Hi, we want to make an emergency crash cart for hospital wards: a trolley that brings the defibrillator, drugs, airway gear, oxygen and infusions to the patient in one go. Reckon on 3,000 a year, mid-priced, and we'd like to put other ward trolleys on the same body later. It gets pushed at a run, stopped hard, and wiped daily with hospital disinfectant.

It needs five drawers for 8 kg each: two for things 40 mm tall, two for 75 mm and one for 180 mm. They should open at least 300 mm, and two full ones will often be open at once. One turn of one key must lock them all, hold against a 150 N tug, and still lock the rest when somebody has left one ajar. Give us a worktop 850 to 1,000 mm high that takes 15 kg, and a place to write on an A4 sheet that stows away and takes 4 kg. The defibrillator (330 x 280 x 220 mm, 8 kg) must be held down and turn toward the bed. Four infusion bags hang at a height we can change by 400 mm; that's 3 kg in all, and sometimes it all ends up on one hook. It also carries a size E oxygen cylinder (111 mm across, 5.5 kg), a board for chest compressions of at least 300 x 450 mm, two lidded waste bins of 3 litres (3 kg each), and an open holder for long catheters.

It parks in a bay 1,000 mm wide and 700 deep, crosses 30 mm lift gaps, and needs brakes. Loaded, with drawers shut, it mustn't tip on a 10 degree ramp whichever way things are turned. Beds and knees knock it at about 150 N, and people lean on the handles with 200 N. Please aim for 35 kg empty.

# The design

**What the ward does to it**

Full, the cart carries 40 kg in drawers, 15 on top, 8 of defibrillator, 4 on the writing surface, 3 of bags, 5.5 of oxygen and 6 of waste: about 82 kg. I take a hard stop as half a g, and a snag on the infusion pole as 50 N at its head. I size the drawers and the defibrillator's tray for 10 kg, and the worktop for 20 kg. The hard cases are the weight high up at the back, and a lock that one careless drawer must not defeat.

**Keeping it upright**

1. *Heavy things at the rear corners.* The defibrillator and the pole stand over the two rear columns, which leaves most of the worktop free. The oxygen cylinder stands behind the right half of the body.
2. *Rear casters 60 mm further back than the front ones.* The defibrillator and pole axes are 200 mm behind the middle. With casters placed symmetrically at 210 mm and trailing 32 mm inward, the wheels would touch the floor at 178 mm, so both loads would overhang them by 22 mm. At 240 mm they would touch at 208 mm, but the cart could still tip on the ramp, at about 9 degrees. At 270 mm they touch at 238 mm. The price is a base deeper than the worktop.
3. *100 mm wheels in pairs.* Over a 30 mm gap such a wheel drops 50 − √(50² − 15²) = 2.3 mm; a 50 mm wheel drops 5 mm. A single wheel 27 mm wide could drop right into the gap if it turned along it, so each caster has two, 54 mm across in all. With 46.5 kg of cart, the total is 128 kg. On an uneven floor two diagonal casters can carry nearly all of it, about 128 / 2 = 64 kg each, against a rating of 80 kg. The front two have brakes.

**A body that takes knocks and wiping**

4. *Four columns with loose panels.* A folded, painted steel cabinet would be simpler, but knocks chip its paint and disinfectant then gets at the steel. I use four 40 mm aluminium extrusions, 714 mm long, with grooves for 4 mm ABS panels and screw ports for M6 bolts at both ends. Aluminium rails stiffen the left and back panels.
5. *Steel at head and foot.* A welded frame of box tube takes the caster stems. A 2 mm bent steel deck ties the column heads and carries the worktop, writing shelf and lock.
6. *Moulded base and top.* A vacuum-formed top would need separate ribs and bosses. The moulded ABS top has them, and two loop handles, in one piece. Zigzag ribs stiffen the handles, and ribs stand their roots on the deck. The base runs on round the oxygen cup as a bumper.

**Five drawers on one grid**

7. *Pitches of 78, 78, 117, 117 and 234 mm.* One deep drawer takes the height of two medium or three small ones, which suits later trolleys.
8. *Three-section ball slides, 350 mm long.* A two-section slide that keeps 100 mm of overlap opens only 250 mm. These open 340 mm and carry 35 kg a pair.
9. *Pull screwed through to the box.* Four screws run from inside the box through the front into the red pull, so a tug doesn't hang on the front.

**One key, and a drawer left ajar**

10. *One bar with five loose pawls.* Five separate locks would need five turns. A bar with fixed teeth would stop on the ledge of a drawer left ajar, and nothing would lock. Here each pawl pivots on the bar: one that lands on a ledge lifts alone, and its ramp latches that drawer when it is pushed home.
11. *Quarter turn, 12 mm of travel.* A crank of 12 mm throw moves the bar 12 mm: 7 mm of tooth in the drawer's pocket and 5 mm of clearance when open. Unlocked, the crank stands at dead centre, so the bar's weight cannot turn it.

**Things that turn, slide and hang**

12. *Tray on a turning post.* A stainless post turns on a 19 x 2 mm steel tube, and a knob clamps it. The design load of 100 N on the edge of the tray's floor, 244 mm off the axis, gives 24.4 N m and 24,400 / 412 = 59 MPa in the tube, which yields at 235 MPa.
13. *Pole in a column.* The 16 mm pole slides in a tube that passes the deck and reaches 70 mm into the column. Raised 400 mm, a 50 N snag at the top of its hooks gives 50 x 690 = 35 N m at the deck, or 123 MPa in the 19 x 1.2 mm S355 tube. A plain pole could be pulled right out, so a ring welded round its foot meets the tube's lower end, 416 mm above the lowest setting.
14. *Wire hooks.* 3 kg on one hook acts 78 mm outside the hub: 30 x 78 / 6.3 = about 370 MPa in 4 mm wire, so it must be cold-drawn, with a yield of 450 MPa or more.
15. *Shelf above the drawers.* It slides out to the left by 340 mm, so it can be used with any drawer open.
16. *Bins and holder lift off* their steel hangers for emptying and cleaning.

**Making it, at 3,000 a year**

- Top, base, fascia, shelf, tray, drawer boxes, fronts and pulls: injection-moulded ABS. Later trolleys share the tools. It asks for draft, even walls and ribs along the pull. The drawer warning is pad-printed on the fascia.
- Bins, side holder and oxygen cup: moulded polypropylene, with walls drafted by 1.5 to 6 degrees.
- Label windows: clear polycarbonate. Pole collar: glass-filled nylon round a steel nut. Crank and guides: acetal.
- Columns: extruded, sawn, drilled, tapped and anodised.
- Deck, carriers, lock bar, saddle and band: laser-cut steel, bent where needed, then plated or powder coated. Pawls and hangers are stamped.
- Tray post: drilled stainless bar. Pole: sawn stainless tube with a turned ring welded on. Hooks: bent stainless wire.
- Frame: sawn steel tube, welded and coated. Panels and board: cut ABS sheet.
- Bought: casters, slides, cam lock, buckles, cylinder strap and screws.

**Building it from the floor up**

1. Weld the frame, lay the base on it, bolt on the columns and fit the casters.
2. Screw the slide carriers to the columns and the slides to the carriers.
3. Fit rails and hangers to the panels, and slide these down their grooves.
4. On the bench, push the pole up through its tube in the deck, and wind tape round it above the tube so that it can't slip back. Fit the deck with shelf, crank, rod, lock bar and pawls; lower it and bolt it on. Screw on the top from below.
5. Build the drawers and fit them from the bottom up.
6. Fit the fascia with its lock, then the tray. Hold the pole, peel off the tape, and slip on the collar and the head with its hooks.
7. Fit the holder, oxygen cup, saddle, band and board, then the knobs and bins.

**Check against the brief**

- Drawer opening: met, 340 mm. Clear height over the floor ribs: met, 45, 84 and 201 mm.
- 8 kg a drawer: met by the slides; boxes to be tested.
- Two full drawers open: to be tested. I estimate that three are safe and a fourth brings the cart to the point of tipping. There is no interlock, as on other crash carts, because it could hold back a drawer that is needed at once. A warning printed on the fascia forbids opening more than two full drawers.
- One-turn lock, also with a drawer ajar: met by the geometry. The 150 N tug: to be tested.
- Worktop: height met, 927 mm; 15 kg to be tested.
- Writing: met for A4, with 241 x 314 mm clear of the handle; 4 kg to be tested.
- Defibrillator: met for size, with 376 x 312 mm between the tray's edges and straps for 250 mm of height. Turning is met too, as the tray swings right round; the tray's strength is to be tested.
- Bags: 400 mm of adjustment is met. The wire holds 3 kg on one hook; the plastic head and the knob's grip on the pole are to be tested. 4 kg must be shared between hooks. The ring on the pole's foot stops it after 416 mm.
- Board: met, 330 x 530 mm. Bins: met, about 4.3 litres; their hangers are to be tested. Open holder: met, with no lid and a depth of about 315 mm at the back and 289 at the front.
- Oxygen: the cylinder fits, but its guard is missed. Above its cup nothing guards it from a blow that clears the bumper. It needs a steel hoop round the valve, no further out than the bumper, that swings aside when the cylinder is changed. Its height depends on how tall your cylinders stand with their regulators, which I need from you. Then its hinge and latch have to be worked out, and a mount on the rear columns, as the back panel is only 4 mm ABS.
- Bay: met. It is 876 mm wide with the tray square, and 613 mm deep with the keys out, or 660 with the brake pedals swung forward.
- Brakes: met. Lift gaps: met, also if a caster turns along the gap: its two wheels are 54 mm wide overall and bridge the 30 mm.
- 10 degree ramp: not shown yet. The worst case is drawers empty, 10 kg on the tray swung to the rear and 4 kg of bags on the raised pole. With the rear casters at 240 mm I estimate that it would tip backward at about 9 degrees. They stand at 270 mm, still inside the oxygen bumper: with the centre of gravity below the worktop, tan 9° + 30 / 927 = 0.191, or at least 10.8 degrees if my 9 holds. With the brief's 8 and 3 kg it comes to about 11.5, and all 3 kg on one hook turned to the rear costs about half a degree. With the tray over the top and the pole down it holds to about 12.5. A margin of 0.8 degrees is too thin for a guess. Before release I must work out the centre of gravity from the mass and place of every piece, valve hoop included, and set the rear casters further back if it falls short. A tilt test must confirm it.
- Knocks, hard stops, leaning on the handles, and disinfectant: to be tested.
- Mass: missed. I aimed at 34 kg and estimate 46.5. A lighter body would also tip sooner. Would you take 46.5 kg, and a little more for the valve hoop?
- Cost: not costed.

The model that follows still lacks the valve hoop. I won't release it until that is in and the ramp is shown to be met.

design.py (build123d, millimetres) builds the pieces and their assembly, and ends with product, the parts list, where each made piece names the folder of its shop programs. Its other words: bodies: what moves as one, the first standing still; joins: how the copies of a body hold; joints: a tree, each at 0 in the pose drawn; stops: copies that meet at the end of a range; loops: pins that close a linkage; rolls: how it runs on the floor; order: each copy with the way it comes from, and how far; show: about six seconds of the product at work; along: threaded on before the wire is fixed; carries: the load of its use; yearly: how many are made in a year; spec: the ratings, loads, sizes and flows of such a product. Part 1 of 3:

FILE: design.py
"""Emergency crash cart: five drawers on one lock, writing shelf, monitor tray, IV pole, bins and casters."""
from functools import cache
from math import cos, radians, sin, tan

from build123d import *


WALL, SHEET, PANEL = 3, 2, 4  # mouldings, steel sheet, ABS panels
BEND_R = 2
LEAN = tan(radians(1))  # draft of boxes and ribs
SIDES = (-1, 1)
CORNERS = ((-1, -1), (1, -1), (-1, 1), (1, 1))
LOW, HIGH = (Align.CENTER, Align.CENTER, Align.MIN), (Align.CENTER, Align.CENTER, Align.MAX)

# Carcass
COL, COL_X, COL_Y = 40, 277, 200
BASE_Z, DECK_Z = 183, 897  # foot and head of the columns
COL_L, COL_MID = DECK_Z - BASE_Z, (DECK_Z + BASE_Z) / 2
PORTS, PORT_TAP = ((13, -13), (-13, 13)), 22  # M6 screw ports
GROOVE, GROOVE_DEEP, PANEL_PLAY = 4.4, 6, 0.8  # panel grooves
BOLTS = [(sx * (COL_X + u), sy * (COL_Y + v)) for sx, sy in CORNERS for u, v in PORTS]
BASE_X, BASE_Y, BASE_H, BUMPER_R, BASE_BEVEL = 310, 240, 50, 49, 13
REAR = 60  # base, rear beam and rear casters reach so much further back, under the tray, pole and cylinder
DRAIN_X, DRAIN_D = 15, 8  # drain hole in the base, where its sprue is drilled out
KERB_T, KERB_H, KERB_OFF = 2.4, 6, 3.5  # pairs of ribs in base and top that hold the panels' edges
TAB_Y, TAB_W, TONGUE_W = 70, 30, 280  # the right panel's tabs in the deck, and the back panel's tongue in the top
BEAM_L, BEAM_W, BEAM_H, TIE, TIE_WALL, TIE_X = 596, 50, 40, 25, 1.5, 180  # welded base frame
BEAM_Z, TIE_L = BASE_Z - WALL - BEAM_H / 2, 2 * COL_Y - BEAM_W
CASTER_X, CASTER_Y, BUSH_D, BUSH_TAP = COL_X + 5, COL_Y + 10, 20, 28  # bushes for the M12 caster stems
CARRIER_Y, CARRIER_Z = (120, 196), (196, 812)  # slide carriers
CARRIER_X, CARRIER_FIX_Y, CARRIER_FIX = COL_X - COL / 2 - SHEET, 188, (-262, 0, 262)
DECK_Y, DECK_FLANGE = COL_Y - COL / 2, 66  # steel deck under the top
TOP_FIX_X, TOP_FIX_Y = 240, 130
TOP_FIX = [(k * TOP_FIX_X, s * TOP_FIX_Y) for k in (-1, 0, 1) for s in SIDES]

# Rails of aluminium tube stiffen the panels from groove to groove and carry the fittings on the back
CROSS_H, CROSS_T, CROSS_WALL, CROSS_R, CROSS_PILOT = 30, 15, 2, 2.5, 3.4
BACK_RAIL_L, BACK_RAIL_Z, BACK_RAIL_FIX = 510, (285, 600), (-240, -80, 80, 240)
SIDE_RAIL_L, SIDE_RAIL_Z, SIDE_RAIL_FIX = 356, 812, (-160, 0, 160)
BACK_Y = COL_Y + PANEL / 2 + CROSS_T  # the back rails' outer face

# Top
TOP_X, TOP_Y, TOP_WALL, HANDLE_X, HANDLE_W = 306, 243, 3.5, 381, 27
SKIRT_H, WORK_H, LIP_H, GALLERY_H, SEAT_H, GALLERY_DIP = 25, 30, 42, 91, 95, 5
GRIP_Y = 190  # half the hand opening
HANDLE_WALL, HANDLE_RIBS, RIB_STEP, ROOT_RIBS, ROOT_X = 4.2, 15, 3.7, (TOP_FIX_Y, 174), 160  # ribs in the handles and at their roots
WELL_X, WELL_Y, WELL_R, WELL_DRAFT = 275, 203, 105, 3
GALLERY_EDGE = ((-216, LIP_H), (-208, 66), (-140, 69), (-95, 83), (120, GALLERY_H), (260, GALLERY_H))
GALLERY_BENDS = (24, 70, 120, 600)

# Three-section ball slides, 350 x 45, in the middle of their side space of 12.7 to 13.5; M4 holes 8 x 32 apart, measured from the front end
SLIDE_L, SLIDE_H, SLIDE_T, SLIDE_WEB, STAGE = 350, 45, 13.1, 1.2, 170
SLIDE_FIX, SLIDE_TAPS, SLIDE_HOLES = (67, 323), (35, 291), (22, 278)

# Drawers, from the top down
PITCHES = (78, 78, 117, 117, 234)
DRAWER_TOP = 811
HEADS = [DRAWER_TOP - sum(PITCHES[:i]) for i in range(5)]
FRONT_W, FRONT_Y, FRONT_T, FRONT_WALL, GAP, BOW = 508, -200, 31, 2.5, 3, 16
SMILE = ((0, -60), (50, -57), (95, -46), (135, -31), (165, -25), (200, -21), (230, -14), (252, 3))
PULL_H, PULL_FIX_X, PULL_FIX_DOWN = 33, (-175, -68, 68, 175), 18  # the pull's screws
FRONT_FIX_X, FRONT_FIX_DOWN, FRONT_FIX_UP = 200, 33, 16  # the front's screws, from its top and bottom edges
LABEL_W, LABEL_H, LABEL_T, LABEL_RIM, LEG_W = 120, 29, 1.5, 2.5, 8
BOX_L, BOX_RIM, BOX_LIFT, SLIDE_UP, LAND = 342, 11, 3, 32, 12  # drawer boxes
LEDGE, CATCH_W, CATCH_L, CATCH_H = 26, 10, 19, 12  # their rear ledge, and its pocket for the pawl
BOX_X, BOX_Y = CARRIER_X - SLIDE_T - (SLIDE_UP + LAND / 2) * LEAN, FRONT_Y + BOX_L / 2
FLOORS = [head - pitch + BOX_LIFT for head, pitch in zip(HEADS, PITCHES)]
SLIDE_Y = FRONT_Y + 5
DIVIDER_H, DIVIDER_T, DIVIDER_X, DIVIDER_Y = 50, 2, 80, 56  # 3 x 3 compartments

# Fascia and central lock
FASCIA_W, FASCIA_H, FASCIA_T, FASCIA_BOW = 544, 84, 6, 10
FASCIA_Y, FASCIA_Z = -COL_Y - COL / 2, 854.5
COVER_X, COVER_W, COVER_H, COVER_T = 249, 13, 56, 1.5
COVER_LEG, COVER_LEG_W, SEAT_BACK, WELL_FLOOR, WELD_NUT = 22, 7, 2, 3.5, 3.5  # snap legs and screw wells
WELL_DOWN, LOCK_PAD = 11, 4.5  # wells set low and a raised seat leave the lock's nut room for a 22 mm socket
FASCIA_RIBS, FASCIA_RIB, FASCIA_RIB_STEP, FASCIA_RIB_PLAY = 7, 1.8, 66, 0.5  # ribs that back it on the deck's flange
PILOT_D, PILOT_H = 6, 0.65  # collar and hole of a DIN 929 M4 weld nut
LOCK_X, LOCK_Z, LOCK_D, LOCK_FLATS = 228, 857, 19, 16  # cam lock hole, 19 with 16 across flats
THROW, ROD, ROD_Y, PIN_D, JOURNAL_D = 12, 6, (-199.5, 186), 6, 11  # crank and square rod
BAR_T, BAR_Y, BAR_Z, BAR_NECK, BAR_PLAY = 3, 192, (185, 868), 817, 0.5  # lock bar
BAR_X, BAR_EDGE, FOOT_Y, FOOT_W = 200, 170, 183.5, 7  # its front leg, and its foot in the base
PAWL = ((-36, 8.5), (-25, -1), (-23, -1), (-23, 7.5), (-8.5, 7.5), (-8.5, 0), (-6.6, -11), (-6.6, -22), (13.5, -22), (13.5, 0), (0, 17), (-36, 17))  # about its pivot
PAWL_Y, PAWL_DOWN, PAWL_LIFT, PAWL_STOP, SHOULDER_D, SHOULDER_L = 180, 6, 24, 15, 7, 4  # on a DIN 923 M5 shoulder screw
PAWL_X, PAWL_Z = BAR_X - (BAR_T + SHOULDER_L) / 2, [head - BOX_RIM - PAWL_DOWN for head in HEADS]
GUIDE_X, GUIDE_Z, GUIDE_D, GUIDE_L = (216, 238), 840, 8, BAR_Y + BAR_T / 2 + 0.3 - DECK_Y
BAR_GAP = BAR_Y - BAR_T / 2 - DECK_Y

# Writing shelf
SHELF_L, SHELF_T, SHELF_H, SHELF_LIP, SHELF_TOP, SHELF_SLIDE_Z = 375, 4, 40, 63, 881, 854
SHELF_RIBS, SHELF_RIB_H, COMB_Y = (-80, 0, 80), 18, 153  # its ribs run through a comb on the left panel
SHELF_SLIDE_X, RUNNER_OUT, SHELF_OUT, SHELF_NOSE = -284, 140, 300, 16
SHELF_X, SHELF_Y = SHELF_SLIDE_X - SHELF_OUT - SHELF_NOSE, DECK_Y - SHEET - SLIDE_T

# Monitor tray, whose post turns on a 19 tube, and IV pole, a 16 tube that slides in another
SOCKET_D, POLE_D, POLE_L, POST_D, POST_BORE = 19, 16, 700, 32, 19.25
SLEEVE_Z, SLEEVE_H = DECK_Z + SEAT_H, 38
POST_Z, TRAY_Z, TRAY_KNOB_Z, POST_FIX = SLEEVE_Z + SLEEVE_H, 1150, 1073, 42
TUBE_Z, SPIGOT_L, SPIGOT_WALL, SOCKET_L, SOCKET_WALL, POLE_WALL = DECK_Z - 70, 273, 2, 252, 1.2, 2  # they reach into the columns
TRAY_OFF, TRAY_X, TRAY_Y, TRAY_T, TRAY_LIP, LIP_L, WING_OUT = 54, 190, 160, 4, 27, 324, 16
STRAP_X, STRAP_W, STRAP_T, SLOT_Z, WING_HOLES = 104, 32, 1.5, 14.5, (-95, 0, 95)
STRAP_PATH = ((100, 44.2), (124, 44.2), (152, 17.25), (160.75, 17.25), (160.75, 30), (126, 46),
              (80, 46), (80, 14), (140, 14), (140, 4.8), (70, 4.8), (70, 46),  # slack for a monitor 250 high
              (14, 46), (14, 38), (30, 38), (38, 44.2), (60, 44.2))
COLLAR_R, COLLAR_H, POLE_KNOB_Z, POLE_KNOB_TURN, BOSS_D, BOSS_OUT = 14.2, 53, 1061, 228, 18, 21
NUT_IN, NUT_H = 11, 5.2  # the M6 nut moulded into the boss
KNOB_R, KNOB_DEEP, STUD_L = 19.5, 19, 45
HUB_Z, HUB_W, HUB_TURN, HUB_SOCKET, HUB_BAND, HUB_H, HUB_FIX, HUB_PIN = 1378, 64, -21, 18, 57, 61, 23, 8
POLE_STOP_D, POLE_STOP_H, POLE_STOP_UP = 18.6, 8, 2  # ring round the pole's foot: it clears the column's ribs, but not the pole's tube
POLE_RISE = TUBE_Z + POLE_L - HUB_Z - HUB_SOCKET - POLE_STOP_UP - POLE_STOP_H  # from the height drawn here up to the stop
WIRE, APEX_R, ARM_L, RISE, RISE_R, STEM_L, LOOP_R, LOOP, TAIL_L = 4, 10, 31, 33, 8, 78, 16, 270, 11

# Bins and side holder hang on Z-shaped hangers
HANGER_L, RAIL_OUT, RAIL_UP, RAIL_DOWN, TUB_DRAFT, TUB_WALL, HOOK_DEEP = 90, 16, 45, 30, 3, 2.5, 16
RAIL_PATH = ((1, -RAIL_UP - RAIL_DOWN), (1, -RAIL_UP), (RAIL_OUT - 1 + RAIL_UP * tan(radians(TUB_DRAFT)), -RAIL_UP), (RAIL_OUT - 1, 0))
HANGER_FIX = [(s * 30, -RAIL_UP - 19) for s in SIDES]
BIN_Z, BIN_Y, BIN_W, BIN_L, BIN_H = 446, 89, 146, 166, 236
RIM_X, RIM_Y, RIM_R, RIM_UP, RIM_DOWN, LID_H, HINGE_X, HINGE_Z = (-11, 151), 87.5, 22, 14, 24, 9, 0, 9
HINGE_D, HINGE_L, HINGE_HEAD = 3, 2 * RIM_Y - 0.3, (5, 1)  # hinge rod of the lids, knurled under its head
BEAD_L, BEAD_OUT, BARB, BARB_W, BARB_X = 90, 1.2, 0.8, 12, 25  # the rim snaps under a bead on each side of the bin
HOLDER_Z, HOLDER_W, HOLDER_L, HOLDER_H, HOLDER_DROP, HOLDER_GRIP = 510, 94, 350, 318, 26, 100

# On the back: cup, saddle and strap for a size E oxygen cylinder (111 across), and a CPR board behind a band
CUP_X, CUP_W, CUP_H, CUP_DRAFT, CUP_FIX = 190, 130, BACK_RAIL_Z[0] - CROSS_H / 2 - BASE_Z, 1.5, 12
CUP_R, CUP_LIP, CUP_LIP_T = 30, 10, 3.5  # the cup's corners, and the lip that stiffens its rim
CUP_Y, CUP_FOOT = BACK_Y + CUP_W / 2, 46  # a screw in each corner of its floor, clear of the cylinder
CUP_FEET = [(CUP_X + a * CUP_FOOT, CUP_Y + b * CUP_FOOT) for a, b in CORNERS]  # the front two go into the rear beam, the others into bosses
GUARD_OUT, GUARD_FLAT = 7, 108  # the base runs under the cup, and stands out round it as a bumper with slanted flanks
GUARD_RIB, GUARD_RIB_H, GUARD_RIB_Y, CUP_BOSS_H = 2.2, 45, 310, 16  # ribs and bosses under it
SADDLE_X, SADDLE_H, SADDLE_WING, SADDLE_ANGLE, SADDLE_SLOT, CINCH_W, CINCH_OUT = 22, 45, 52, 55, 11, 25, 124
BOARD_X, BOARD_W, BOARD_H, BOARD_T, BOARD_GRIP = -63, 330, 530, 8, 80
BAND_X, BAND_GAP, BAND_EAR = BOARD_W / 2 + 1, BOARD_T + 2, 17
BAND_FIX = BAND_X + BAND_GAP + 10

# Casters: twin 100 mm wheels, M12 stem
WHEEL_R, TRAIL, CASTER_H, PEDAL_Z = 50, 32, 130, 94
TWIN_W, TYRE_W = 54, 22  # over both wheels, which bridge a lift gap of 30, and over one
SWIVELS = (180, 205, 180, 180)


def pad(z, x, y, r, at=(0, 0)):
    """A rounded rectangle of half sizes x and y at height z."""
    with BuildSketch(Plane.XY.offset(z)) as s:
        with Locations(at):
            RectangleRounded(2 * x, 2 * y, r)
    return s.sketch


def strip(points, t, r, width):
    """A bent strip whose middle runs through points in XZ."""
    with BuildPart() as p:
        with BuildSketch(Plane.XZ):
            with BuildLine():
                FilletPolyline(*points, radius=r + t / 2)
            trace(line_width=t)
        extrude(amount=width / 2, both=True)
    return p.part


def tube(d, wall, length):
    with BuildPart() as p:
        Cylinder(d / 2, length, align=LOW)
        Hole(d / 2 - wall)
    return p.part


def bore(at, along, d, depth):
    """The room of a round hole, to be subtracted."""
    return Solid.make_cylinder(d / 2, depth, Plane(at, z_dir=along))


# ---- Carcass
def base_body(w):
    x, y, r = BASE_X - w, BASE_Y + REAR / 2 - w, BUMPER_R - w
    with BuildPart() as p:
        with BuildSketch():
            with Locations((0, REAR / 2)):
                RectangleRounded(2 * x, 2 * y, 25)
            for s in SIDES:  # bumpers
                with Locations((s * COL_X, -COL_Y)):
                    Circle(r)
                with Locations((s * COL_X, COL_Y + REAR / 2)):
                    SlotCenterToCenter(REAR, 2 * r, rotation=90)
            with Locations((CUP_X, CUP_Y + CUP_W / 2 + CUP_LIP + GUARD_OUT - GUARD_FLAT)):  # bumper round the cylinder cup
                RegularPolygon(GUARD_FLAT - w, 6, major_radius=False)
            fillet(vertices().group_by(Axis.Y)[-1], CUP_R + CUP_LIP + GUARD_OUT - w)
            notch = vertices().sort_by_distance((COL_X, CUP_Y))[0]
            fillet(vertices().filter_by(lambda v: v == notch or min(abs(abs(v.X) - x), abs(abs(v.Y - REAR / 2) - y)) < 0.01), 45 + w)
        extrude(amount=BASE_H - w, taper=1.5)
        chamfer(edges().group_by(Axis.Z)[-1], BASE_BEVEL - 0.6 * w)
    return p.part


def make_base(drilled=True):
    with BuildPart() as room:
        add(base_body(WALL))
        with BuildSketch(Plane.XY.offset(BASE_H - WALL)):  # ribs that back the cup's bumper, two of them from the rear beam
            with Locations(*[(x, (TIE_L + 1) / 2 + BEAM_W + REAR) for x, _ in CUP_FEET[2:]]):
                Rectangle(GUARD_RIB, CUP_W, align=(Align.CENTER, Align.MIN))
            with Locations((CUP_X, GUARD_RIB_Y)):
                Rectangle(2 * GUARD_FLAT, GUARD_RIB)
                Rectangle(GUARD_RIB, CUP_W, align=(Align.CENTER, Align.MIN))
        extrude(amount=-GUARD_RIB_H, taper=0.6, mode=Mode.SUBTRACT)
    with BuildPart() as p:
        add(base_body(0))
        add(room.part, mode=Mode.SUBTRACT)
        with BuildSketch(Plane.XY.offset(BASE_H - WALL)):  # ribs that locate the frame
            with Locations(*[(x, 0) for x in (-245, -120, 0, 120, 245)]):
                Rectangle(2, TIE_L - 1)
        extrude(amount=-14, taper=1)
        with BuildSketch(Plane.XY.offset(BASE_H)):  # grooves for the panels, and a kerb for the CPR board's foot
            with Locations(*[(a * COL_X + b * KERB_OFF, 0) for a, b in CORNERS]):
                Rectangle(KERB_T, SIDE_RAIL_L)
            with Locations(*[(0, COL_Y + s * KERB_OFF) for s in SIDES]):
                Rectangle(BACK_RAIL_L, KERB_T)
            with Locations((BOARD_X, BACK_Y - KERB_T / 2)):
                Rectangle(BOARD_W, KERB_T)
        extrude(amount=KERB_H, taper=2)
        with Locations(*BOLTS):  # for the steel spacers under the columns
            Hole(6.5)
        with Locations(*CUP_FEET[:2]):  # the cup's front screws pass through, its rear ones hold in bosses
            Hole(3)
        with Locations(*[(x, y, BASE_H - CUP_BOSS_H) for x, y in CUP_FEET[2:]]):
            Cone(4.3, 4.5, CUP_BOSS_H - WALL, align=LOW)
            Cone(1.5, 1.7, CUP_BOSS_H, align=LOW, mode=Mode.SUBTRACT)
        with Locations((BAR_X, FOOT_Y, BASE_H)):  # this slot guides the lock bar's foot
            Box(BAR_T + 0.5, FOOT_W + 0.6, 2 * WALL, mode=Mode.SUBTRACT)
        if drilled:
            with Locations((DRAIN_X, 0)):
                Hole(DRAIN_D / 2)
    return p.part


def beam_holes(wider):
    """Holes (x, y, side, d) in the upper and lower wall of a beam; the bolt heads pass the lower one."""
    mid = COL_Y + wider / 2
    holes = [(x, y - mid, s, d) for x, y in BOLTS if y > 0 for s, d in ((1, 6.6), (-1, 11))]
    holes += [(a * CASTER_X, CASTER_Y + wider - mid, s, BUSH_D + 0.25) for a, s in CORNERS]
    rear = [(BAR_X, FOOT_Y - mid, 1, 9)] + [(x, y - mid, 1, CROSS_PILOT) for x, y in CUP_FEET[:2]]
    return holes + rear * bool(wider)


def box_tube(w, h, wall, length):
    with BuildPart() as p:
        with BuildSketch(Plane.YZ):
            RectangleRounded(w, h, 2 * wall)
            offset(amount=-wall, mode=Mode.SUBTRACT)
        extrude(amount=length / 2, both=True)
    return p.part


def make_beam(wider=0):
    with BuildPart() as p:
        add(box_tube(BEAM_W + wider, BEAM_H, SHEET, BEAM_L))
        add([bore((x, y, 0), (0, 0, s), d, BEAM_H) for x, y, s, d in beam_holes(wider)], mode=Mode.SUBTRACT)
    return p.part


def make_rear_beam():
    return make_beam(REAR)


BUSH_L = BASE_Z - WALL - CASTER_H


def make_bush():
    """Welded into both walls of the beam, which take the caster's moment as a couple."""
    with BuildPart() as p:
        Cylinder(BUSH_D / 2, BUSH_L, align=LOW)
        Hole(5.1)
        Cylinder(6, BUSH_TAP, align=LOW, mode=Mode.SUBTRACT)
    return p.part


def make_tie():
    return box_tube(TIE, TIE, TIE_WALL, TIE_L)


def column_section():
    with BuildSketch() as s:
        Rectangle(COL, COL)
        for (sx, sy), r in zip(CORNERS, (3, 8, 8, 18)):
            fillet(vertices().sort_by_distance((sx * COL, sy * COL))[0], r)
        offset(amount=-2, mode=Mode.SUBTRACT)
        with Locations(*PORTS):
            Circle(5.5)
        with Locations((-COL / 2 + 3.5, CARRIER_FIX_Y - COL_Y - 0.5)):  # pad for the carrier screws
            Rectangle(3, 12)
        with PolarLocations(COL / 2, 2, 180, 180):
            Rectangle(GROOVE_DEEP + 2, GROOVE + 4, align=(Align.MAX, Align.CENTER))
            Rectangle(2 * GROOVE_DEEP, GROOVE, mode=Mode.SUBTRACT)
        for angle, length in ((45, 10), (180, 3), (270, 3)):  # ribs that steady the post's tube
            with PolarLocations(SOCKET_D / 2 + 0.2, 1, angle):
                Rectangle(length, 2, align=(Align.MIN, Align.CENTER))
        with Locations(*PORTS):
            Circle(2.5, mode=Mode.SUBTRACT)
        Rectangle(2 * Vector(PORTS[0]).length, 2.5, rotation=-45, mode=Mode.SUBTRACT)
    return s.sketch


def make_column():
    with BuildPart() as p:
        extrude(column_section(), COL_L / 2, both=True)
        add([bore((u, v, s * COL_L / 2), (0, 0, -s), 6, PORT_TAP) for u, v in PORTS for s in SIDES], mode=Mode.SUBTRACT)
        add([bore((-COL / 2, CARRIER_FIX_Y - COL_Y, z), (1, 0, 0), 3.5, 10) for z in CARRIER_FIX], mode=Mode.SUBTRACT)
    return p.part


def plate(x, y, t, holes, r=3):
    """A flat piece between x[0], x[1] and y[0], y[1], with holes (x, y, d)."""
    with BuildPart() as p:
        extrude(pad(0, (x[1] - x[0]) / 2, (y[1] - y[0]) / 2, r, (sum(x) / 2, sum(y) / 2)), t)
        for u, v, d in holes:
            with Locations((u, v)):
                Hole(d / 2)
    return p.part


CARRIER_HOLES = [(SLIDE_Y + SLIDE_FIX[1], floor + SLIDE_UP) for floor in FLOORS]
SIDE_PANEL, BACK_PANEL = [(-c, c) for c in (COL_Y - COL / 2 + GROOVE_DEEP - 0.5, COL_X - COL / 2 + GROOVE_DEEP - 0.5)]


def hanger_holes(places):
    return [(x + u, z + v, 5.5) for x, z in places for u, v in HANGER_FIX]

def make_carrier():
    holes = [(CARRIER_FIX_Y, COL_MID + z) for z in CARRIER_FIX] + CARRIER_HOLES
    with BuildPart() as p:
        add(plate(CARRIER_Y, CARRIER_Z, SHEET, [(y, z, 4.5) for y, z in holes]))
        for (_, high), (_, low) in zip(CARRIER_HOLES, CARRIER_HOLES[1:]):  # windows between the slides
            extrude(pad(0, 22, (high - low) / 2 - 22, 10, (sum(CARRIER_Y) / 2, (high + low) / 2)), SHEET, mode=Mode.SUBTRACT)
    return p.part


def make_left_panel():
    """Its comb stands up into the shelf and closes the way to the top drawer."""
    top, under = SHELF_SLIDE_Z - SLIDE_H / 2 - PANEL_PLAY, SHELF_TOP - SHELF_T - 1.5
    holes = hanger_holes([(s * HOLDER_GRIP, HOLDER_Z) for s in SIDES]) + [(y, SIDE_RAIL_Z, 4.5) for y in SIDE_RAIL_FIX]
    with BuildPart() as p:
        add([plate(SIDE_PANEL, (BASE_Z, top), PANEL, holes), plate((-COMB_Y, COMB_Y), (top - 5, under), PANEL, [])])
        with Locations(*[(y, under) for y in SHELF_RIBS]):
            Box(6, 2 * SHELF_RIB_H, 2 * PANEL, mode=Mode.SUBTRACT)
    return p.part


def make_right_panel():
    with BuildPart() as p:
        add(plate(SIDE_PANEL, (BASE_Z, DECK_Z - PANEL_PLAY), PANEL, hanger_holes([(s * BIN_Y, BIN_Z) for s in SIDES])))
        for s in SIDES:
            extrude(pad(0, TAB_W / 2, 6, 3, (s * TAB_Y, DECK_Z)), PANEL)
    return p.part

def make_back_panel():
    with BuildPart() as p:
        add(plate(BACK_PANEL, (BASE_Z, DECK_Z - PANEL_PLAY), PANEL, [(x, z, 4.5) for x in BACK_RAIL_FIX for z in BACK_RAIL_Z]))
        extrude(pad(0, TONGUE_W / 2, 14, 3, (0, DECK_Z)), PANEL)
    return p.part


# Pilot holes (x, side) of the rails: the panel is screwed to side -1, the fittings to side 1
BACK_RAIL_HOLES = [(x, -1) for x in BACK_RAIL_FIX] + [(x + s * off, 1) for x, off in ((BOARD_X, BAND_FIX), (CUP_X, CUP_FIX)) for s in SIDES]
SIDE_RAIL_HOLES = [(x, -1) for x in SIDE_RAIL_FIX]


def make_rail(length, holes):
    with BuildPart() as p:
        with BuildSketch(Plane.YZ):
            RectangleRounded(CROSS_T, CROSS_H, CROSS_R)
            offset(amount=-CROSS_WALL, mode=Mode.SUBTRACT)
        extrude(amount=length / 2, both=True)
        add([bore((x, 0, 0), (0, s, 0), CROSS_PILOT, CROSS_T) for x, s in holes], mode=Mode.SUBTRACT)
    return p.part


def make_back_rail():
    return make_rail(BACK_RAIL_L, BACK_RAIL_HOLES)


def make_side_rail():
    return make_rail(SIDE_RAIL_L, SIDE_RAIL_HOLES)


DECK_PATH = [(s * (DECK_Y - SHEET / 2), z) for s, z in ((-1, -DECK_FLANGE), (-1, SHEET / 2), (1, SHEET / 2), (1, -DECK_FLANGE))]
DECK_HOLES = ([(SHELF_SLIDE_X + u, s, SHELF_SLIDE_Z, 4.5) for u in SLIDE_FIX for s in SIDES] + [(x, 1, GUIDE_Z, 4.5) for x in GUIDE_X]
              + [(s * COVER_X, -1, FASCIA_Z - WELL_DOWN, PILOT_D) for s in SIDES]
              + [(LOCK_X, 1, LOCK_Z, JOURNAL_D + 0.5), (LOCK_X, -1, LOCK_Z, 1.5 * ROD)])  # the front one centres the rod for the lock


def make_deck():
    with BuildPart() as p:
        add(strip(DECK_PATH, SHEET, BEND_R, 2 * CARRIER_X), rotation=(0, 0, 90))
        with BuildSketch():
            Rectangle(2 * COL_X, 2 * DECK_Y - 16)
            with GridLocations(2 * COL_X + 1, 1, 2, 1):  # side bands that lie on the columns
                RectangleRounded(COL, 2 * COL_Y + COL + 2, 7)
        extrude(amount=SHEET)
        with BuildSketch():
            RectangleRounded(2 * TOP_FIX_X - 14, 2 * TOP_FIX_Y - 20, 20)
            with Locations(*[(COL_X, s * TAB_Y) for s in SIDES]):
                Rectangle(PANEL + 0.6, TAB_W + 2)
            for d, places in ((6.6, BOLTS), (4.5, TOP_FIX), (SOCKET_D + 0.4, [(s * COL_X, COL_Y) for s in SIDES])):
                with Locations(*places):
                    Circle(d / 2)
        extrude(amount=SHEET, mode=Mode.SUBTRACT)
        with BuildSketch(Plane.XZ):  # window in each flange, between the slide and the lock
            with Locations((132, -DECK_FLANGE / 2)):
                RectangleRounded(120, 36, 10)
        extrude(amount=DECK_Y, both=True, mode=Mode.SUBTRACT)
        add([bore((x, s * DECK_Y, z - DECK_Z), (0, -s, 0), d, SHEET) for x, s, z, d in DECK_HOLES], mode=Mode.SUBTRACT)
    return p.part


GRIP_ARC = ((TOP_X + 1, -GRIP_Y), (HANDLE_X - HANDLE_W, 0), (TOP_X + 1, GRIP_Y))


def top_handle(w):
    with BuildPart() as p:
        with BuildSketch():
            with BuildLine():
                bow = TangentArc((HANDLE_X - w, 0), (350 - w, 160 - w / 3), tangent=(0, 1))
                end = TangentArc(bow @ 1, (280, 238 - w), tangent=bow % 1)
                Line(end @ 1, (280, 0))
                mirror(about=Plane.XZ)
            make_face()
        extrude(amount=WORK_H - w, taper=2)
        with BuildSketch():
            with BuildLine():
                arc = ThreePointArc(*GRIP_ARC)
                Line(arc @ 0, arc @ 1)
            make_face()
            fillet(vertices(), 7)
            offset(amount=w + 0.1)
        extrude(amount=WORK_H, taper=-2, mode=Mode.SUBTRACT)
        if not w:
            fillet(edges().group_by(Axis.Z)[-1].filter_by(lambda e: e.center().X > TOP_X - 10), 3)
    return p.part


def top_body(w):
    """The top's outer form, or for w > 0 the room under it."""
    grow = w + (LIP_H - WORK_H) * tan(radians(WELL_DRAFT))
    with BuildPart() as well:
        extrude(pad(WORK_H - w, WELL_X + w, WELL_Y + w, WELL_R + w), LIP_H - WORK_H, taper=-WELL_DRAFT)
        fillet(edges().group_by(Axis.Z)[0], 3 + w)
        extrude(pad(LIP_H - w, WELL_X + grow, WELL_Y + 100 + grow, WELL_R + grow, (0, -100)), 70, taper=-WELL_DRAFT)
    with BuildPart() as p:
        loft([pad(0, TOP_X - w, TOP_Y - w, 20 - w), pad(SKIRT_H - w / 2, TOP_X - 1 - w, TOP_Y - 1 - w, 19 - w),
              pad(LIP_H + 1 - w / 2, 301 - w, 227 - w, 22 - w), pad(GALLERY_H + 5, 297 - w, 223 - w, 22 - w)], ruled=True)
        with BuildSketch(Plane.YZ):  # the gallery falls away toward the front lip
            with BuildLine():
                edge = FilletPolyline(*GALLERY_EDGE, radius=GALLERY_BENDS)
                Polyline(edge @ 1, (260, 120), (-260, 120), (-260, LIP_H), edge @ 0)
            make_face()
            if w:
                offset(amount=w)
        extrude(amount=TOP_X, both=True, mode=Mode.SUBTRACT)
        with Locations((0, WELL_Y, GALLERY_H - GALLERY_DIP + 2500)):
            Cylinder(2500 + w, 120, rotation=(90, 0, 0), mode=Mode.SUBTRACT)
        add(well.part, mode=Mode.SUBTRACT)
        if not w:
            high = [e for e in edges() if e.bounding_box().min.Z > LIP_H - 0.1 and e.bounding_box().max.Z > LIP_H + 2]
            crest = [e for e in high if len({f.normal_at(e @ 0.5).Z > 0.1 for f in faces() if e in f.edges()}) == 2]
            fillet(crest, 3)
        handle = top_handle(HANDLE_WALL if w else 0)
        add([handle, handle.mirror(Plane.YZ)])
    return p.part


def handle_ribs():
    """A zigzag that stiffens the handle against twisting, and ribs that stand its roots on the deck."""
    arc = Edge.make_three_point_arc(*GRIP_ARC)
    with BuildPart() as p:
        for k in range(HANDLE_RIBS):
            with BuildSketch(Plane.XY.offset(SHEET)):
                with Locations(arc.arc_center), PolarLocations(arc.radius + HANDLE_W / 2, 1, RIB_STEP * (k - HANDLE_RIBS // 2)):
                    Rectangle(38, 1.6, rotation=45 * (-1) ** k)
            extrude(amount=WORK_H, taper=-0.6)
        with BuildSketch(Plane.XY.offset(SHEET)):
            with Locations(*[(TOP_X, s * y) for y in ROOT_RIBS for s in SIDES]):
                Rectangle(TOP_X - ROOT_X, 1.6, align=(Align.MAX, Align.CENTER))
        extrude(amount=GALLERY_H, taper=-0.55)
    return p.part


def make_top():
    with BuildPart() as room:
        add(top_body(TOP_WALL))
        add([handle_ribs(), handle_ribs().mirror(Plane.YZ)], mode=Mode.SUBTRACT)
        with BuildSketch(Plane.XY.offset(SHEET)):  # groove for the back panel's tongue
            with Locations(*[(0, COL_Y + s * (KERB_OFF - 0.1)) for s in SIDES]):
                Rectangle(TONGUE_W, 1.6)
        extrude(amount=LIP_H, taper=-0.6, mode=Mode.SUBTRACT)
    with BuildPart() as p:
        add(top_body(0))
        with BuildSketch(Plane.XY.offset(GALLERY_H - 2)):  # post seats
            with Locations(*[(s * COL_X, COL_Y) for s in SIDES]):
                Circle(17)
        extrude(amount=SEAT_H - GALLERY_H + 2, taper=10)
        add(room.part, mode=Mode.SUBTRACT)
        with Locations(*[(s * COL_X, COL_Y, SEAT_H - TOP_WALL) for s in SIDES]):
            Cone(14.5, 13, 6, align=HIGH, mode=Mode.SUBTRACT)
        with BuildSketch(Plane.XY.offset(WORK_H - TOP_WALL)):  # ribs and bosses that stand on the deck
            with GridLocations(1, 160, 1, 3):
                Rectangle(440, 2.4)
            with GridLocations(160, 1, 4, 1):
                Rectangle(2.4, 290)
        extrude(amount=SHEET + TOP_WALL - WORK_H, taper=0.6)
        with Locations(*[(x, y, SHEET) for x, y in TOP_FIX]):
            Cone(4.3, 4.7, WORK_H - TOP_WALL - SHEET, align=LOW)
            Cone(1.75, 1.5, WORK_H - TOP_WALL - SHEET, align=LOW, mode=Mode.SUBTRACT)
        with Locations(*[(s * COL_X, COL_Y, GALLERY_H) for s in SIDES]):
            Cone(SOCKET_D / 2 + 0.8, SOCKET_D / 2 + 0.6, 10, mode=Mode.SUBTRACT)
    return p.part


# ---- Drawers; front, pull and window lie face up
def bow(depth):
    """All that lies behind the bowed face."""
    with BuildPart() as p:
        with BuildSketch(Plane.XZ):
            with BuildLine():
                arc = ThreePointArc((-300, depth - BOW), (0, depth), (300, depth - BOW))
                Polyline(arc @ 1, (300, -60), (-300, -60), arc @ 0)
            make_face()
        extrude(amount=300, both=True)
    return p.part


def recess(up, z=FRONT_WALL):
    """The sweep of the finger recess and the pull's seat."""
    with BuildPart() as p:
        with BuildSketch(Plane.XY.offset(z)):
            with BuildLine():
                curve = Spline(*[(x, y + up) for x, y in [(-x, y) for x, y in SMILE[:0:-1]] + list(SMILE)])
                Polyline(curve @ 1, (262, 20), (-262, 20), curve @ 0)
            make_face()
        extrude(amount=35, dir=(0, -0.1, 1))
    return p.part


def box_gap(down):
    """How far the box's drafted front wall stands back, so far below the drawer front's top edge."""
    return (down + GAP / 2 - BOX_RIM) * LEAN


def face_at(x):
    """How far the bowed face stands out at x."""
    return FRONT_T - BOW * (x / 300) ** 2


def front_screws(pitch):
    """Places (x, down from the top edge) of the screws into a drawer front."""
    return [(s * FRONT_FIX_X, down) for down in (FRONT_FIX_DOWN, pitch - GAP - FRONT_FIX_UP) for s in SIDES]


def make_front(pitch):
    h = pitch - GAP
    with BuildPart() as room:
        extrude(pad(0, FRONT_W / 2 - FRONT_WALL, h / 2 - FRONT_WALL - 0.5, 1, (0, -h / 2 - 0.5)), FRONT_T, taper=1)
        add(bow(FRONT_T - FRONT_WALL), mode=Mode.INTERSECT)
        add(recess(-2.6, 0), mode=Mode.SUBTRACT)
    with BuildPart() as p:
        extrude(pad(0, FRONT_W / 2, h / 2, 3, (0, -h / 2)), FRONT_T + 1, taper=1)
        add(bow(FRONT_T), mode=Mode.INTERSECT)
        fillet(faces().sort_by(Axis.Z)[-1].edges(), 2)
        add([recess(0), room.part], mode=Mode.SUBTRACT)
        for x, down in front_screws(pitch):  # screw bosses
            back = box_gap(down - 4)
            with Locations((x, -down, -back)):
                Cone(3.7, 4, 22 + back, align=LOW)
                Cone(1.5, 1.25, 21 + back, align=LOW, mode=Mode.SUBTRACT)
        with Locations(*[(x, -PULL_FIX_DOWN) for x in PULL_FIX_X]):
            Hole(2)
    return p.part


def make_pull():
    with BuildPart() as room:
        extrude(pad(0, FRONT_W / 2, PULL_H, 1, (0, -PULL_H - 2.7)), FRONT_T, taper=0.6)
        add(bow(FRONT_T - WALL), mode=Mode.INTERSECT)
        for x in PULL_FIX_X:  # a rib through each screw boss, and a finger lip between the inner two
            extrude(pad(0, 0.7, PULL_H, 0.2, (x, -PULL_H)), FRONT_T, taper=-0.6, mode=Mode.SUBTRACT)
        extrude(pad(FRONT_T - 11, PULL_FIX_X[2], WALL, 0.2, (0, -PULL_H)), 11, taper=-1, mode=Mode.SUBTRACT)
    with BuildPart() as p:
        extrude(pad(FRONT_T + 1, FRONT_W / 2 - 5, PULL_H / 2, 1, (0, -PULL_H / 2)), FRONT_WALL - FRONT_T - 1, taper=0.6)
        add(bow(FRONT_T), mode=Mode.INTERSECT)
        add(recess(0.4), mode=Mode.INTERSECT)
        add(room.part, mode=Mode.SUBTRACT)
        for x in PULL_FIX_X:  # screw bosses
            length = face_at(x) - FRONT_WALL - 2
            with Locations((x, -PULL_FIX_DOWN, FRONT_WALL)):
                Cone(3.7, 4, length, align=LOW)
                Cone(1.5, 1.25, length - 1, align=LOW, mode=Mode.SUBTRACT)
        with Locations(*[(s * (LABEL_W / 2 - 1.2), -LABEL_H / 2, FRONT_T) for s in SIDES]):  # slots for the window's legs
            Box(2.6, LEG_W + 0.6, 12, mode=Mode.SUBTRACT)
    return p.part


LABEL_EDGE = face_at(LABEL_W / 2)  # the pull's face under the window's ends


def make_window():
    x, catch = LABEL_W / 2, LABEL_EDGE - WALL - 0.1
    with BuildPart() as p:
        with Locations((0, -LABEL_H / 2, 0)):
            Box(LABEL_W, LABEL_H, 40, align=LOW)
        add(bow(FRONT_T + 0.5 + LABEL_T), mode=Mode.INTERSECT)
        add(bow(FRONT_T), mode=Mode.SUBTRACT)
        with BuildPart(mode=Mode.SUBTRACT):  # pocket for the slip-in label, open at the top only
            Box(LABEL_W - 2 * LABEL_RIM, 2 * (LABEL_H - LABEL_RIM), 40, align=LOW)
            add(bow(FRONT_T + 0.5), mode=Mode.INTERSECT)
        with Locations((0, -LABEL_H - 3)):
            Hole(8)
        with BuildSketch(Plane.XZ.offset(LABEL_H / 2)):  # snap legs
            Polygon((x - 1.4, LABEL_EDGE + 1), (x - 1.2, catch - 2), (x - 0.3, catch - 2), (x + 0.5, catch - 0.4), (x + 0.5, catch), (x, catch), (x, LABEL_EDGE + 1), align=None)
            mirror(about=Plane.YZ)
        extrude(amount=LEG_W / 2, both=True)
    return p.part


def box_height(pitch):
    return pitch - BOX_RIM - BOX_LIFT


def box_holes(pitch):
    """Screw holes of a drawer box: where each enters, which way, and its size."""
    h = box_height(pitch)
    levels = [(x, h + BOX_RIM - GAP / 2 - down) for x, down in [(x, PULL_FIX_DOWN) for x in PULL_FIX_X] + front_screws(pitch)]
    return ([((s * (BOX_X + SLIDE_UP * LEAN), SLIDE_Y + u - BOX_Y, SLIDE_UP), (-s, 0, 0), 4.5) for s in SIDES for u in SLIDE_TAPS]
            + [((x, -BOX_L / 2 + (h - z) * LEAN, z), (0, 1, 0), 4) for x, z in levels])


def make_box(pitch, drilled=True):
    h = box_height(pitch)
    y = BOX_L / 2 - h * LEAN
    with BuildPart() as room:
        extrude(pad(WALL, BOX_X - WALL + WALL * LEAN, y - WALL + WALL * LEAN, 4), h, taper=-1)
        fillet(edges().group_by(Axis.Z)[0], 2)
    with BuildPart() as p:
        extrude(pad(0, BOX_X, y, 7), h, taper=-1)
        fillet(edges().group_by(Axis.Z)[0], 5)
        with Locations(*[(s * (CARRIER_X - SLIDE_T - 1), SLIDE_Y + u - BOX_Y, SLIDE_UP - LAND / 2) for s in SIDES for u in SLIDE_TAPS]):
            Box(2, LAND, 2 * LAND, align=LOW)  # upright lands for the slides
        with BuildSketch(Plane.XY.offset(h)):  # rim; its rear ledge takes the pawl's pull to the side walls
            with Locations((0, LEDGE / 2 + 5)):
                RectangleRounded(2 * (BOX_X + h * LEAN + 4), BOX_L + LEDGE - 10, 8)
        extrude(amount=-WALL)
        catch = (PAWL_X, (BOX_L + CATCH_L) / 2)
        extrude(pad(h, CATCH_W / 2 + WALL, CATCH_L / 2 + WALL, 4, catch), -CATCH_H, taper=1)
        extrude(pad(h, CATCH_W / 2, CATCH_L / 2, 1.5, catch), -CATCH_H, taper=-1, mode=Mode.SUBTRACT)
        add(room.part, mode=Mode.SUBTRACT)
        with BuildSketch(Plane.XY.offset(WALL - 1)):  # rib pairs that hold the dividers; two pairs run right across and carry the floor
            with Locations(*[(a * (BOX_X - 5), b * DIVIDER_Y + 2.4 * s) for a, b in CORNERS for s in SIDES]):
                Rectangle(9, 2.4)
            with Locations(*[(a * DIVIDER_X + 2.4 * s, 0) for a, s in CORNERS]):
                Rectangle(2.4, 2 * y - 1)
        extrude(amount=17, taper=1)
        if drilled:
            add([bore(Vector(at) - Vector(way), way, d, 6) for at, way, d in box_holes(pitch)], mode=Mode.SUBTRACT)
    return p.part


def make_divider(half, slots, slot_w):
    with BuildPart() as p:
        with BuildSketch():
            RectangleRounded(2 * half, DIVIDER_H, 3)
            with Locations(*[(s * slots, DIVIDER_H / 2) for s in SIDES]):
                Rectangle(slot_w, DIVIDER_H + 1, mode=Mode.SUBTRACT)
        extrude(amount=DIVIDER_T / 2, both=True)
    return p.part


def make_long_divider():
    return make_divider(237.5, DIVIDER_X, 8)


def make_short_divider():
    return make_divider(163, DIVIDER_Y, 3)


# ---- Fascia and lock
def fascia_body(w):
    with BuildPart() as p:
        extrude(pad(0, FASCIA_W / 2 - w, FASCIA_H / 2 - w, 4 - w), 20, taper=1)
        with BuildSketch(Plane.XZ):
            with BuildLine():
                face = Spline((-210, FASCIA_T - w), (0, FASCIA_T + FASCIA_BOW - w), (210, FASCIA_T - w), tangents=((1, 0), (1, 0)))
                Polyline(face @ 1, (280, FASCIA_T - w), (280, 25), (-280, 25), (-280, FASCIA_T - w), face @ 0)
            make_face()
        extrude(amount=FASCIA_H, both=True, mode=Mode.SUBTRACT)
    return p.part


FASCIA_FOOT = FASCIA_Y + DECK_Y + WELD_NUT  # the screw wells reach back to the nuts on the deck
COVER_SLOTS = [(a * COVER_X, b * (COVER_LEG - 1.1)) for a, b in CORNERS]


def make_fascia():
    with BuildSketch() as ribs:
        with GridLocations(FASCIA_RIB_STEP, 1, FASCIA_RIBS, 1):
            Rectangle(FASCIA_RIB, FASCIA_H - WALL)
    with BuildPart() as room:
        add(fascia_body(WALL))
        extrude(ribs.sketch, FASCIA_T + FASCIA_BOW, taper=-0.55, mode=Mode.SUBTRACT)
    with BuildPart() as p:
        add(fascia_body(0))
        fillet(edges().filter_by(lambda e: e.center().Z > 5 and (abs(e.center().Y) > FASCIA_H / 2 - 3 or abs(e.center().X) > 268)), 1.5)
        add(room.part, mode=Mode.SUBTRACT)
        extrude(ribs.sketch, FASCIA_Y + DECK_Y + FASCIA_RIB_PLAY, taper=0.55)
        for at in [(s * COVER_X, 0) for s in SIDES]:  # the covers' seats
            extrude(pad(FASCIA_T - 1, COVER_W / 2 + 2, COVER_H / 2 + 2, 8, at), SEAT_BACK - FASCIA_T + 1, taper=1)
            extrude(pad(FASCIA_T, COVER_W / 2 + 0.3, COVER_H / 2 + 0.3, 6.7, at), -COVER_T, mode=Mode.SUBTRACT)
        with Locations((LOCK_X, LOCK_Z - FASCIA_Z, FASCIA_T - LOCK_PAD)):
            Cylinder(13, LOCK_PAD - 2, align=LOW)
        with Locations(*[(s * COVER_X, -WELL_DOWN, FASCIA_FOOT) for s in SIDES]):
            Cone(7, 7.5, SEAT_BACK - FASCIA_FOOT, align=LOW)
            with Locations((0, 0, WELL_FLOOR)):
                Cone(4.5, 5, -FASCIA_FOOT + WELL_FLOOR, align=LOW, mode=Mode.SUBTRACT)
            Hole(2.25)
        with Locations(*COVER_SLOTS):
            Box(COVER_LEG_W + 0.6, 2.6, 2 * FASCIA_T, mode=Mode.SUBTRACT)
        with BuildSketch(Plane((LOCK_X, LOCK_Z - FASCIA_Z, 0))):
            Circle(LOCK_D / 2 + 0.15)
            Rectangle(LOCK_FLATS + 0.3, 30, mode=Mode.INTERSECT)
        extrude(amount=FASCIA_T, mode=Mode.SUBTRACT)
    return p.part

def make_cover():
    y, catch = COVER_LEG, SEAT_BACK - FASCIA_T - 0.2
    with BuildPart() as p:
        extrude(pad(0, COVER_W / 2, COVER_H / 2, 6.4), -COVER_T, taper=3)
        with BuildSketch(Plane.YZ):
            Polygon((y - 1.5, -1), (y - 1.3, catch - 2), (y - 0.3, catch - 2), (y + 0.7, catch - 0.4), (y + 0.7, catch), (y, catch), (y, -1), align=None)
            mirror(about=Plane.YZ)
        extrude(amount=COVER_LEG_W / 2, both=True)
    return p.part


def make_lock_rod():
    with BuildPart() as p:
        Box(ROD, ROD, ROD_Y[1] - ROD_Y[0], align=LOW)
    return p.part


def make_crank():
    """Its journal runs in the deck's rear flange; z = 0 is the back of its arm."""
    hub = BAR_GAP - 2 * BAR_PLAY
    with BuildPart() as p:
        with BuildSketch():
            SlotCenterPoint((-THROW / 2, 0), (0, 0), 13)
        extrude(amount=WALL)
        Cone(6.5, 6.3, hub, align=LOW)
        Cone(JOURNAL_D / 2 + 0.07, JOURNAL_D / 2 - 0.08, hub + 8, align=LOW)
        extrude(pad(WALL, ROD / 2 + 0.1, ROD / 2 + 0.1, 0.2), hub + 8 - WALL, taper=-0.6, mode=Mode.SUBTRACT)
        with Locations((-THROW, 0)):
            Cone(PIN_D / 2 - 0.06, PIN_D / 2, 5, align=HIGH)
        with Locations((-THROW, 0, -3)):
            Cone(1, 1.2, 7, align=LOW, mode=Mode.SUBTRACT)
    return p.part


BAR_PATH = ((GUIDE_X[1] + 11, BAR_Y), (BAR_X, BAR_Y), (BAR_X, BAR_EDGE))
BAR_TAPS = [((BAR_X - BAR_T / 2, PAWL_Y, z - down), (1, 0, 0), d) for z in PAWL_Z for down, d in ((0, 5), (PAWL_STOP, 4))]

def make_lock_bar(drilled=True):
    """Built in the cart's own frame, at its lower, locked height. A tug on a drawer goes through the pawls' leg into the deck and the base."""
    with BuildPart() as p:
        add(Plane((0, 0, sum(BAR_Z) / 2), (1, 0, 0), (0, 1, 0)) * strip(BAR_PATH, BAR_T, BAR_T, BAR_Z[1] - BAR_Z[0]))
        with Locations((BAR_X, DECK_Y + BAR_PLAY, BAR_NECK)):  # this edge bears on the deck's flange
            Box(10, 20, 80, align=(Align.CENTER, Align.MAX, Align.MIN), mode=Mode.SUBTRACT)
        with Locations((BAR_X + 22, BAR_Y, BAR_NECK)):  # an equal angle below the head
            Box(40, 10, COL_L, align=(Align.MIN, Align.CENTER, Align.MAX), mode=Mode.SUBTRACT)
        with BuildSketch(Plane.YZ.offset(BAR_X)):
            with Locations((FOOT_Y, BAR_Z[0])):
                SlotOverall(50, FOOT_W, rotation=90)
        extrude(amount=BAR_T / 2, both=True)
        with BuildSketch(Plane.XZ.offset(-BAR_Y)):
            with Locations((LOCK_X - THROW / 2, LOCK_Z - 0.25)):  # the crank's pin drives the bar up and down in this slot
                SlotCenterToCenter(THROW + 1, PIN_D + 0.5)
            with Locations(*[(x, GUIDE_Z - THROW / 2) for x in GUIDE_X]):
                SlotCenterToCenter(THROW + 1, GUIDE_D + 0.6, rotation=90)
        extrude(amount=BAR_T, both=True, mode=Mode.SUBTRACT)
        if drilled:
            add([bore(at, way, d, BAR_T) for at, way, d in BAR_TAPS], mode=Mode.SUBTRACT)
    return p.part


def make_pawl():
    """Each drawer has its own, so one that is ajar frees no other, and latches when it is pushed home.
    The pivot lies below the catch: a tug draws the tooth in, and the ramp cannot jam."""
    with BuildPart() as p:
        with BuildSketch():
            Polygon(*PAWL, align=None)
            fillet(vertices(), 1)
            Circle(SHOULDER_D / 2 + 0.1, mode=Mode.SUBTRACT)
            SlotArc(Edge.make_circle(PAWL_STOP, start_angle=270.75, end_angle=269.25 + PAWL_LIFT), 4.4, mode=Mode.SUBTRACT)  # for the M4 stop screw
        extrude(amount=BAR_T / 2, both=True)
    return p.part


def make_guide():
    with BuildPart() as p:
        Cone(6, 5.8, BAR_GAP - BAR_PLAY, align=LOW)
        Cone(GUIDE_D / 2 + 0.15, GUIDE_D / 2 - 0.05, GUIDE_L, align=LOW)
        Cone(2.15, 2.3, GUIDE_L, align=LOW, mode=Mode.SUBTRACT)
    return p.part


# ---- Writing shelf; z = 0 is its rim
SHELF_HOLES = [((SHELF_NOSE + u, s * SHELF_Y, SHELF_SLIDE_Z - SHELF_TOP), (0, -s, 0), 4.5) for s in SIDES for u in SLIDE_HOLES]


def make_shelf(drilled=True):
    y, mid, t = SHELF_Y + 0.29, (SHELF_L / 2, 0), SHELF_T
    with BuildPart() as p:
        with BuildSketch(Plane.XY.offset(-t)):
            with Locations(mid):
                RectangleRounded(SHELF_L, 2 * y, 3)
            RectangleRounded(14, 2 * y + 22, 1.5, align=(Align.MIN, Align.CENTER))
        extrude(amount=t, taper=3)
        extrude(pad(0, SHELF_L / 2 - 13, y - 8, 4, (SHELF_L / 2 + 5, 0)), -1.2, taper=10, mode=Mode.SUBTRACT)
        for half, at in [((1.8, y + 10.9), (1.9, 0))] + [((6.4, 1.6), (7, s * (y + 9.1))) for s in SIDES]:  # end lip, with a cheek at each end
            extrude(pad(-t, *half, 1.2, at), t - SHELF_LIP, taper=0.7)
        with BuildSketch(Plane.XZ):
            Polygon((13.6, -8), (2.5, -SHELF_LIP), (14, -SHELF_LIP), align=None)
        extrude(amount=y + 12, both=True, mode=Mode.SUBTRACT)
        for half, at in [((SHELF_L / 2 - 3, 1.7), (SHELF_L / 2 - 1, s * (y - 1.8))) for s in SIDES] + [((1.4, y - 2), (SHELF_L - 6, 0))]:
            extrude(pad(-t, *half, 1, at), t - SHELF_H, taper=0.6)
        with BuildSketch(Plane.XY.offset(-t)):  # ribs
            with Locations(*[(SHELF_L / 2 - 2, v) for v in SHELF_RIBS]):
                Rectangle(SHELF_L - 8, 2)
        extrude(amount=-SHELF_RIB_H, taper=0.6)
        if drilled:
            add([bore(Vector(at) - Vector(way), way, d, 6) for at, way, d in SHELF_HOLES], mode=Mode.SUBTRACT)
    return p.part


# ---- Monitor tray; z = 0 is its underside on the post's axis
def tray_slots(s):
    """Strap slots through the front or rear lip."""
    with BuildPart() as p:
        with BuildSketch(Plane((TRAY_OFF, s * (TRAY_Y - 6), SLOT_Z), (1, 0, 0), (0, s, 0))):
            with GridLocations(STRAP_X, 1, 3, 1):
                RectangleRounded(STRAP_W + 3, 7, 1)
        extrude(amount=60, taper=-0.6)
    return p.part


def wing_holes(s):
    with BuildPart() as p:
        with BuildSketch(Plane((TRAY_OFF + s * (TRAY_X - 4), 0, 16), (0, 1, 0), (s, 0, 0))):
            with Locations(*[(y, 0) for y in WING_HOLES]):
                RectangleRounded(34, 7, 1)
        extrude(amount=70, taper=-0.6)
    return p.part


TRAY_UNDER = [(TRAY_OFF + s * (TRAY_X + WING_OUT * k), (TRAY_LIP - 2) * k) for s, k in ((-1, 1), (-1, 0), (1, 0), (1, 1))]
TRAY_HOLE = ((0, 19.2, -POST_FIX), (0, -1, 0), 5.5)


def make_tray(drilled=True):
    with BuildPart() as lip:
        with BuildSketch(Plane.XY.offset(1)):
            with Locations((TRAY_OFF, TRAY_Y - 2)):
                Rectangle(LIP_L, 3.6)
        extrude(amount=TRAY_LIP - 1, taper=1)
        fillet(edges().group_by(Axis.Z)[-1].filter_by(Axis.Y), 7)
    with BuildPart() as wing:
        with BuildSketch(Plane.XZ):
            (x0, _), (x1, z1) = TRAY_UNDER[2:]
            Polygon((x0, 0), (x1, z1), (x1 - 3, z1 + 2), (x0 - 4.3, 0), align=None)
        extrude(amount=TRAY_Y, both=True)
        with BuildSketch(Plane.YZ):
            Trapezoid(2 * TRAY_Y - 44, TRAY_LIP + 1, 80, align=(Align.CENTER, Align.MIN))
            fillet(vertices().group_by(Axis.Y)[-1], 14)
        extrude(amount=x1 + 1, mode=Mode.INTERSECT)
    with BuildPart() as ribs:
        with BuildSketch():
            for angle in (0, 42, 90, 138):
                Rectangle(560, 3, rotation=angle)
        extrude(amount=-30, taper=0.6)
        loft([pad(-28, 14, 14, 5), pad(0, TRAY_X - 30, TRAY_Y - 15, 5, (TRAY_OFF - 5, 0))], mode=Mode.INTERSECT)
    with BuildPart() as p:
        extrude(pad(0, TRAY_X, TRAY_Y, 20, (TRAY_OFF, 0)), TRAY_T, taper=2)
        add([lip.part, lip.part.mirror(Plane.XZ), wing.part, wing.part.mirror(Plane.YZ.offset(TRAY_OFF)), ribs.part])
        Cone(19.2, 19.8, 54, align=HIGH)
        Cone(POST_D / 2 + 0.65, POST_D / 2 + 0.15, 54, align=HIGH, mode=Mode.SUBTRACT)
        add([cut(s) for cut in (tray_slots, wing_holes) for s in SIDES], mode=Mode.SUBTRACT)
        if drilled:
            add(bore((0, 21, -POST_FIX), TRAY_HOLE[1], TRAY_HOLE[2], 8), mode=Mode.SUBTRACT)
    return p.part


POST_LEAD = 1  # lead-in of the drilled bore
# M6 for the clamp knob; M5 for the tray's screw
POST_TAPS = [((-POST_D / 2, 0, TRAY_KNOB_Z - POST_Z), (1, 0, 0), 6), ((0, POST_D / 2, TRAY_Z - POST_FIX - POST_Z), (0, -1, 0), 5)]


def make_post():
    with BuildPart() as p:
        add(tube(POST_D, (POST_D - POST_BORE) / 2, TRAY_Z - POST_Z))
        chamfer(edges().group_by(Axis.Z)[0].sort_by(SortBy.RADIUS)[0], POST_LEAD)
        add([bore(at, way, d, 10) for at, way, d in POST_TAPS], mode=Mode.SUBTRACT)
    return p.part


def make_spigot():
    return tube(SOCKET_D, SPIGOT_WALL, SPIGOT_L)


def make_strap():
    """Half a strap: sewn in a loop through the tray's slot, and drawn tight round the buckle's ladder bar."""
    return strip(STRAP_PATH, STRAP_T, STRAP_T, STRAP_W)


def make_sleeve():
    with BuildPart() as p:
        Cone(11.7, 12.1, SLEEVE_H - WALL, align=LOW)
        with Locations((0, 0, SLEEVE_H)):
            Cylinder(17, WALL, align=HIGH)
        Cone(SOCKET_D / 2 + 0.15, SOCKET_D / 2 + 0.5, SLEEVE_H, align=LOW, mode=Mode.SUBTRACT)
    return p.part
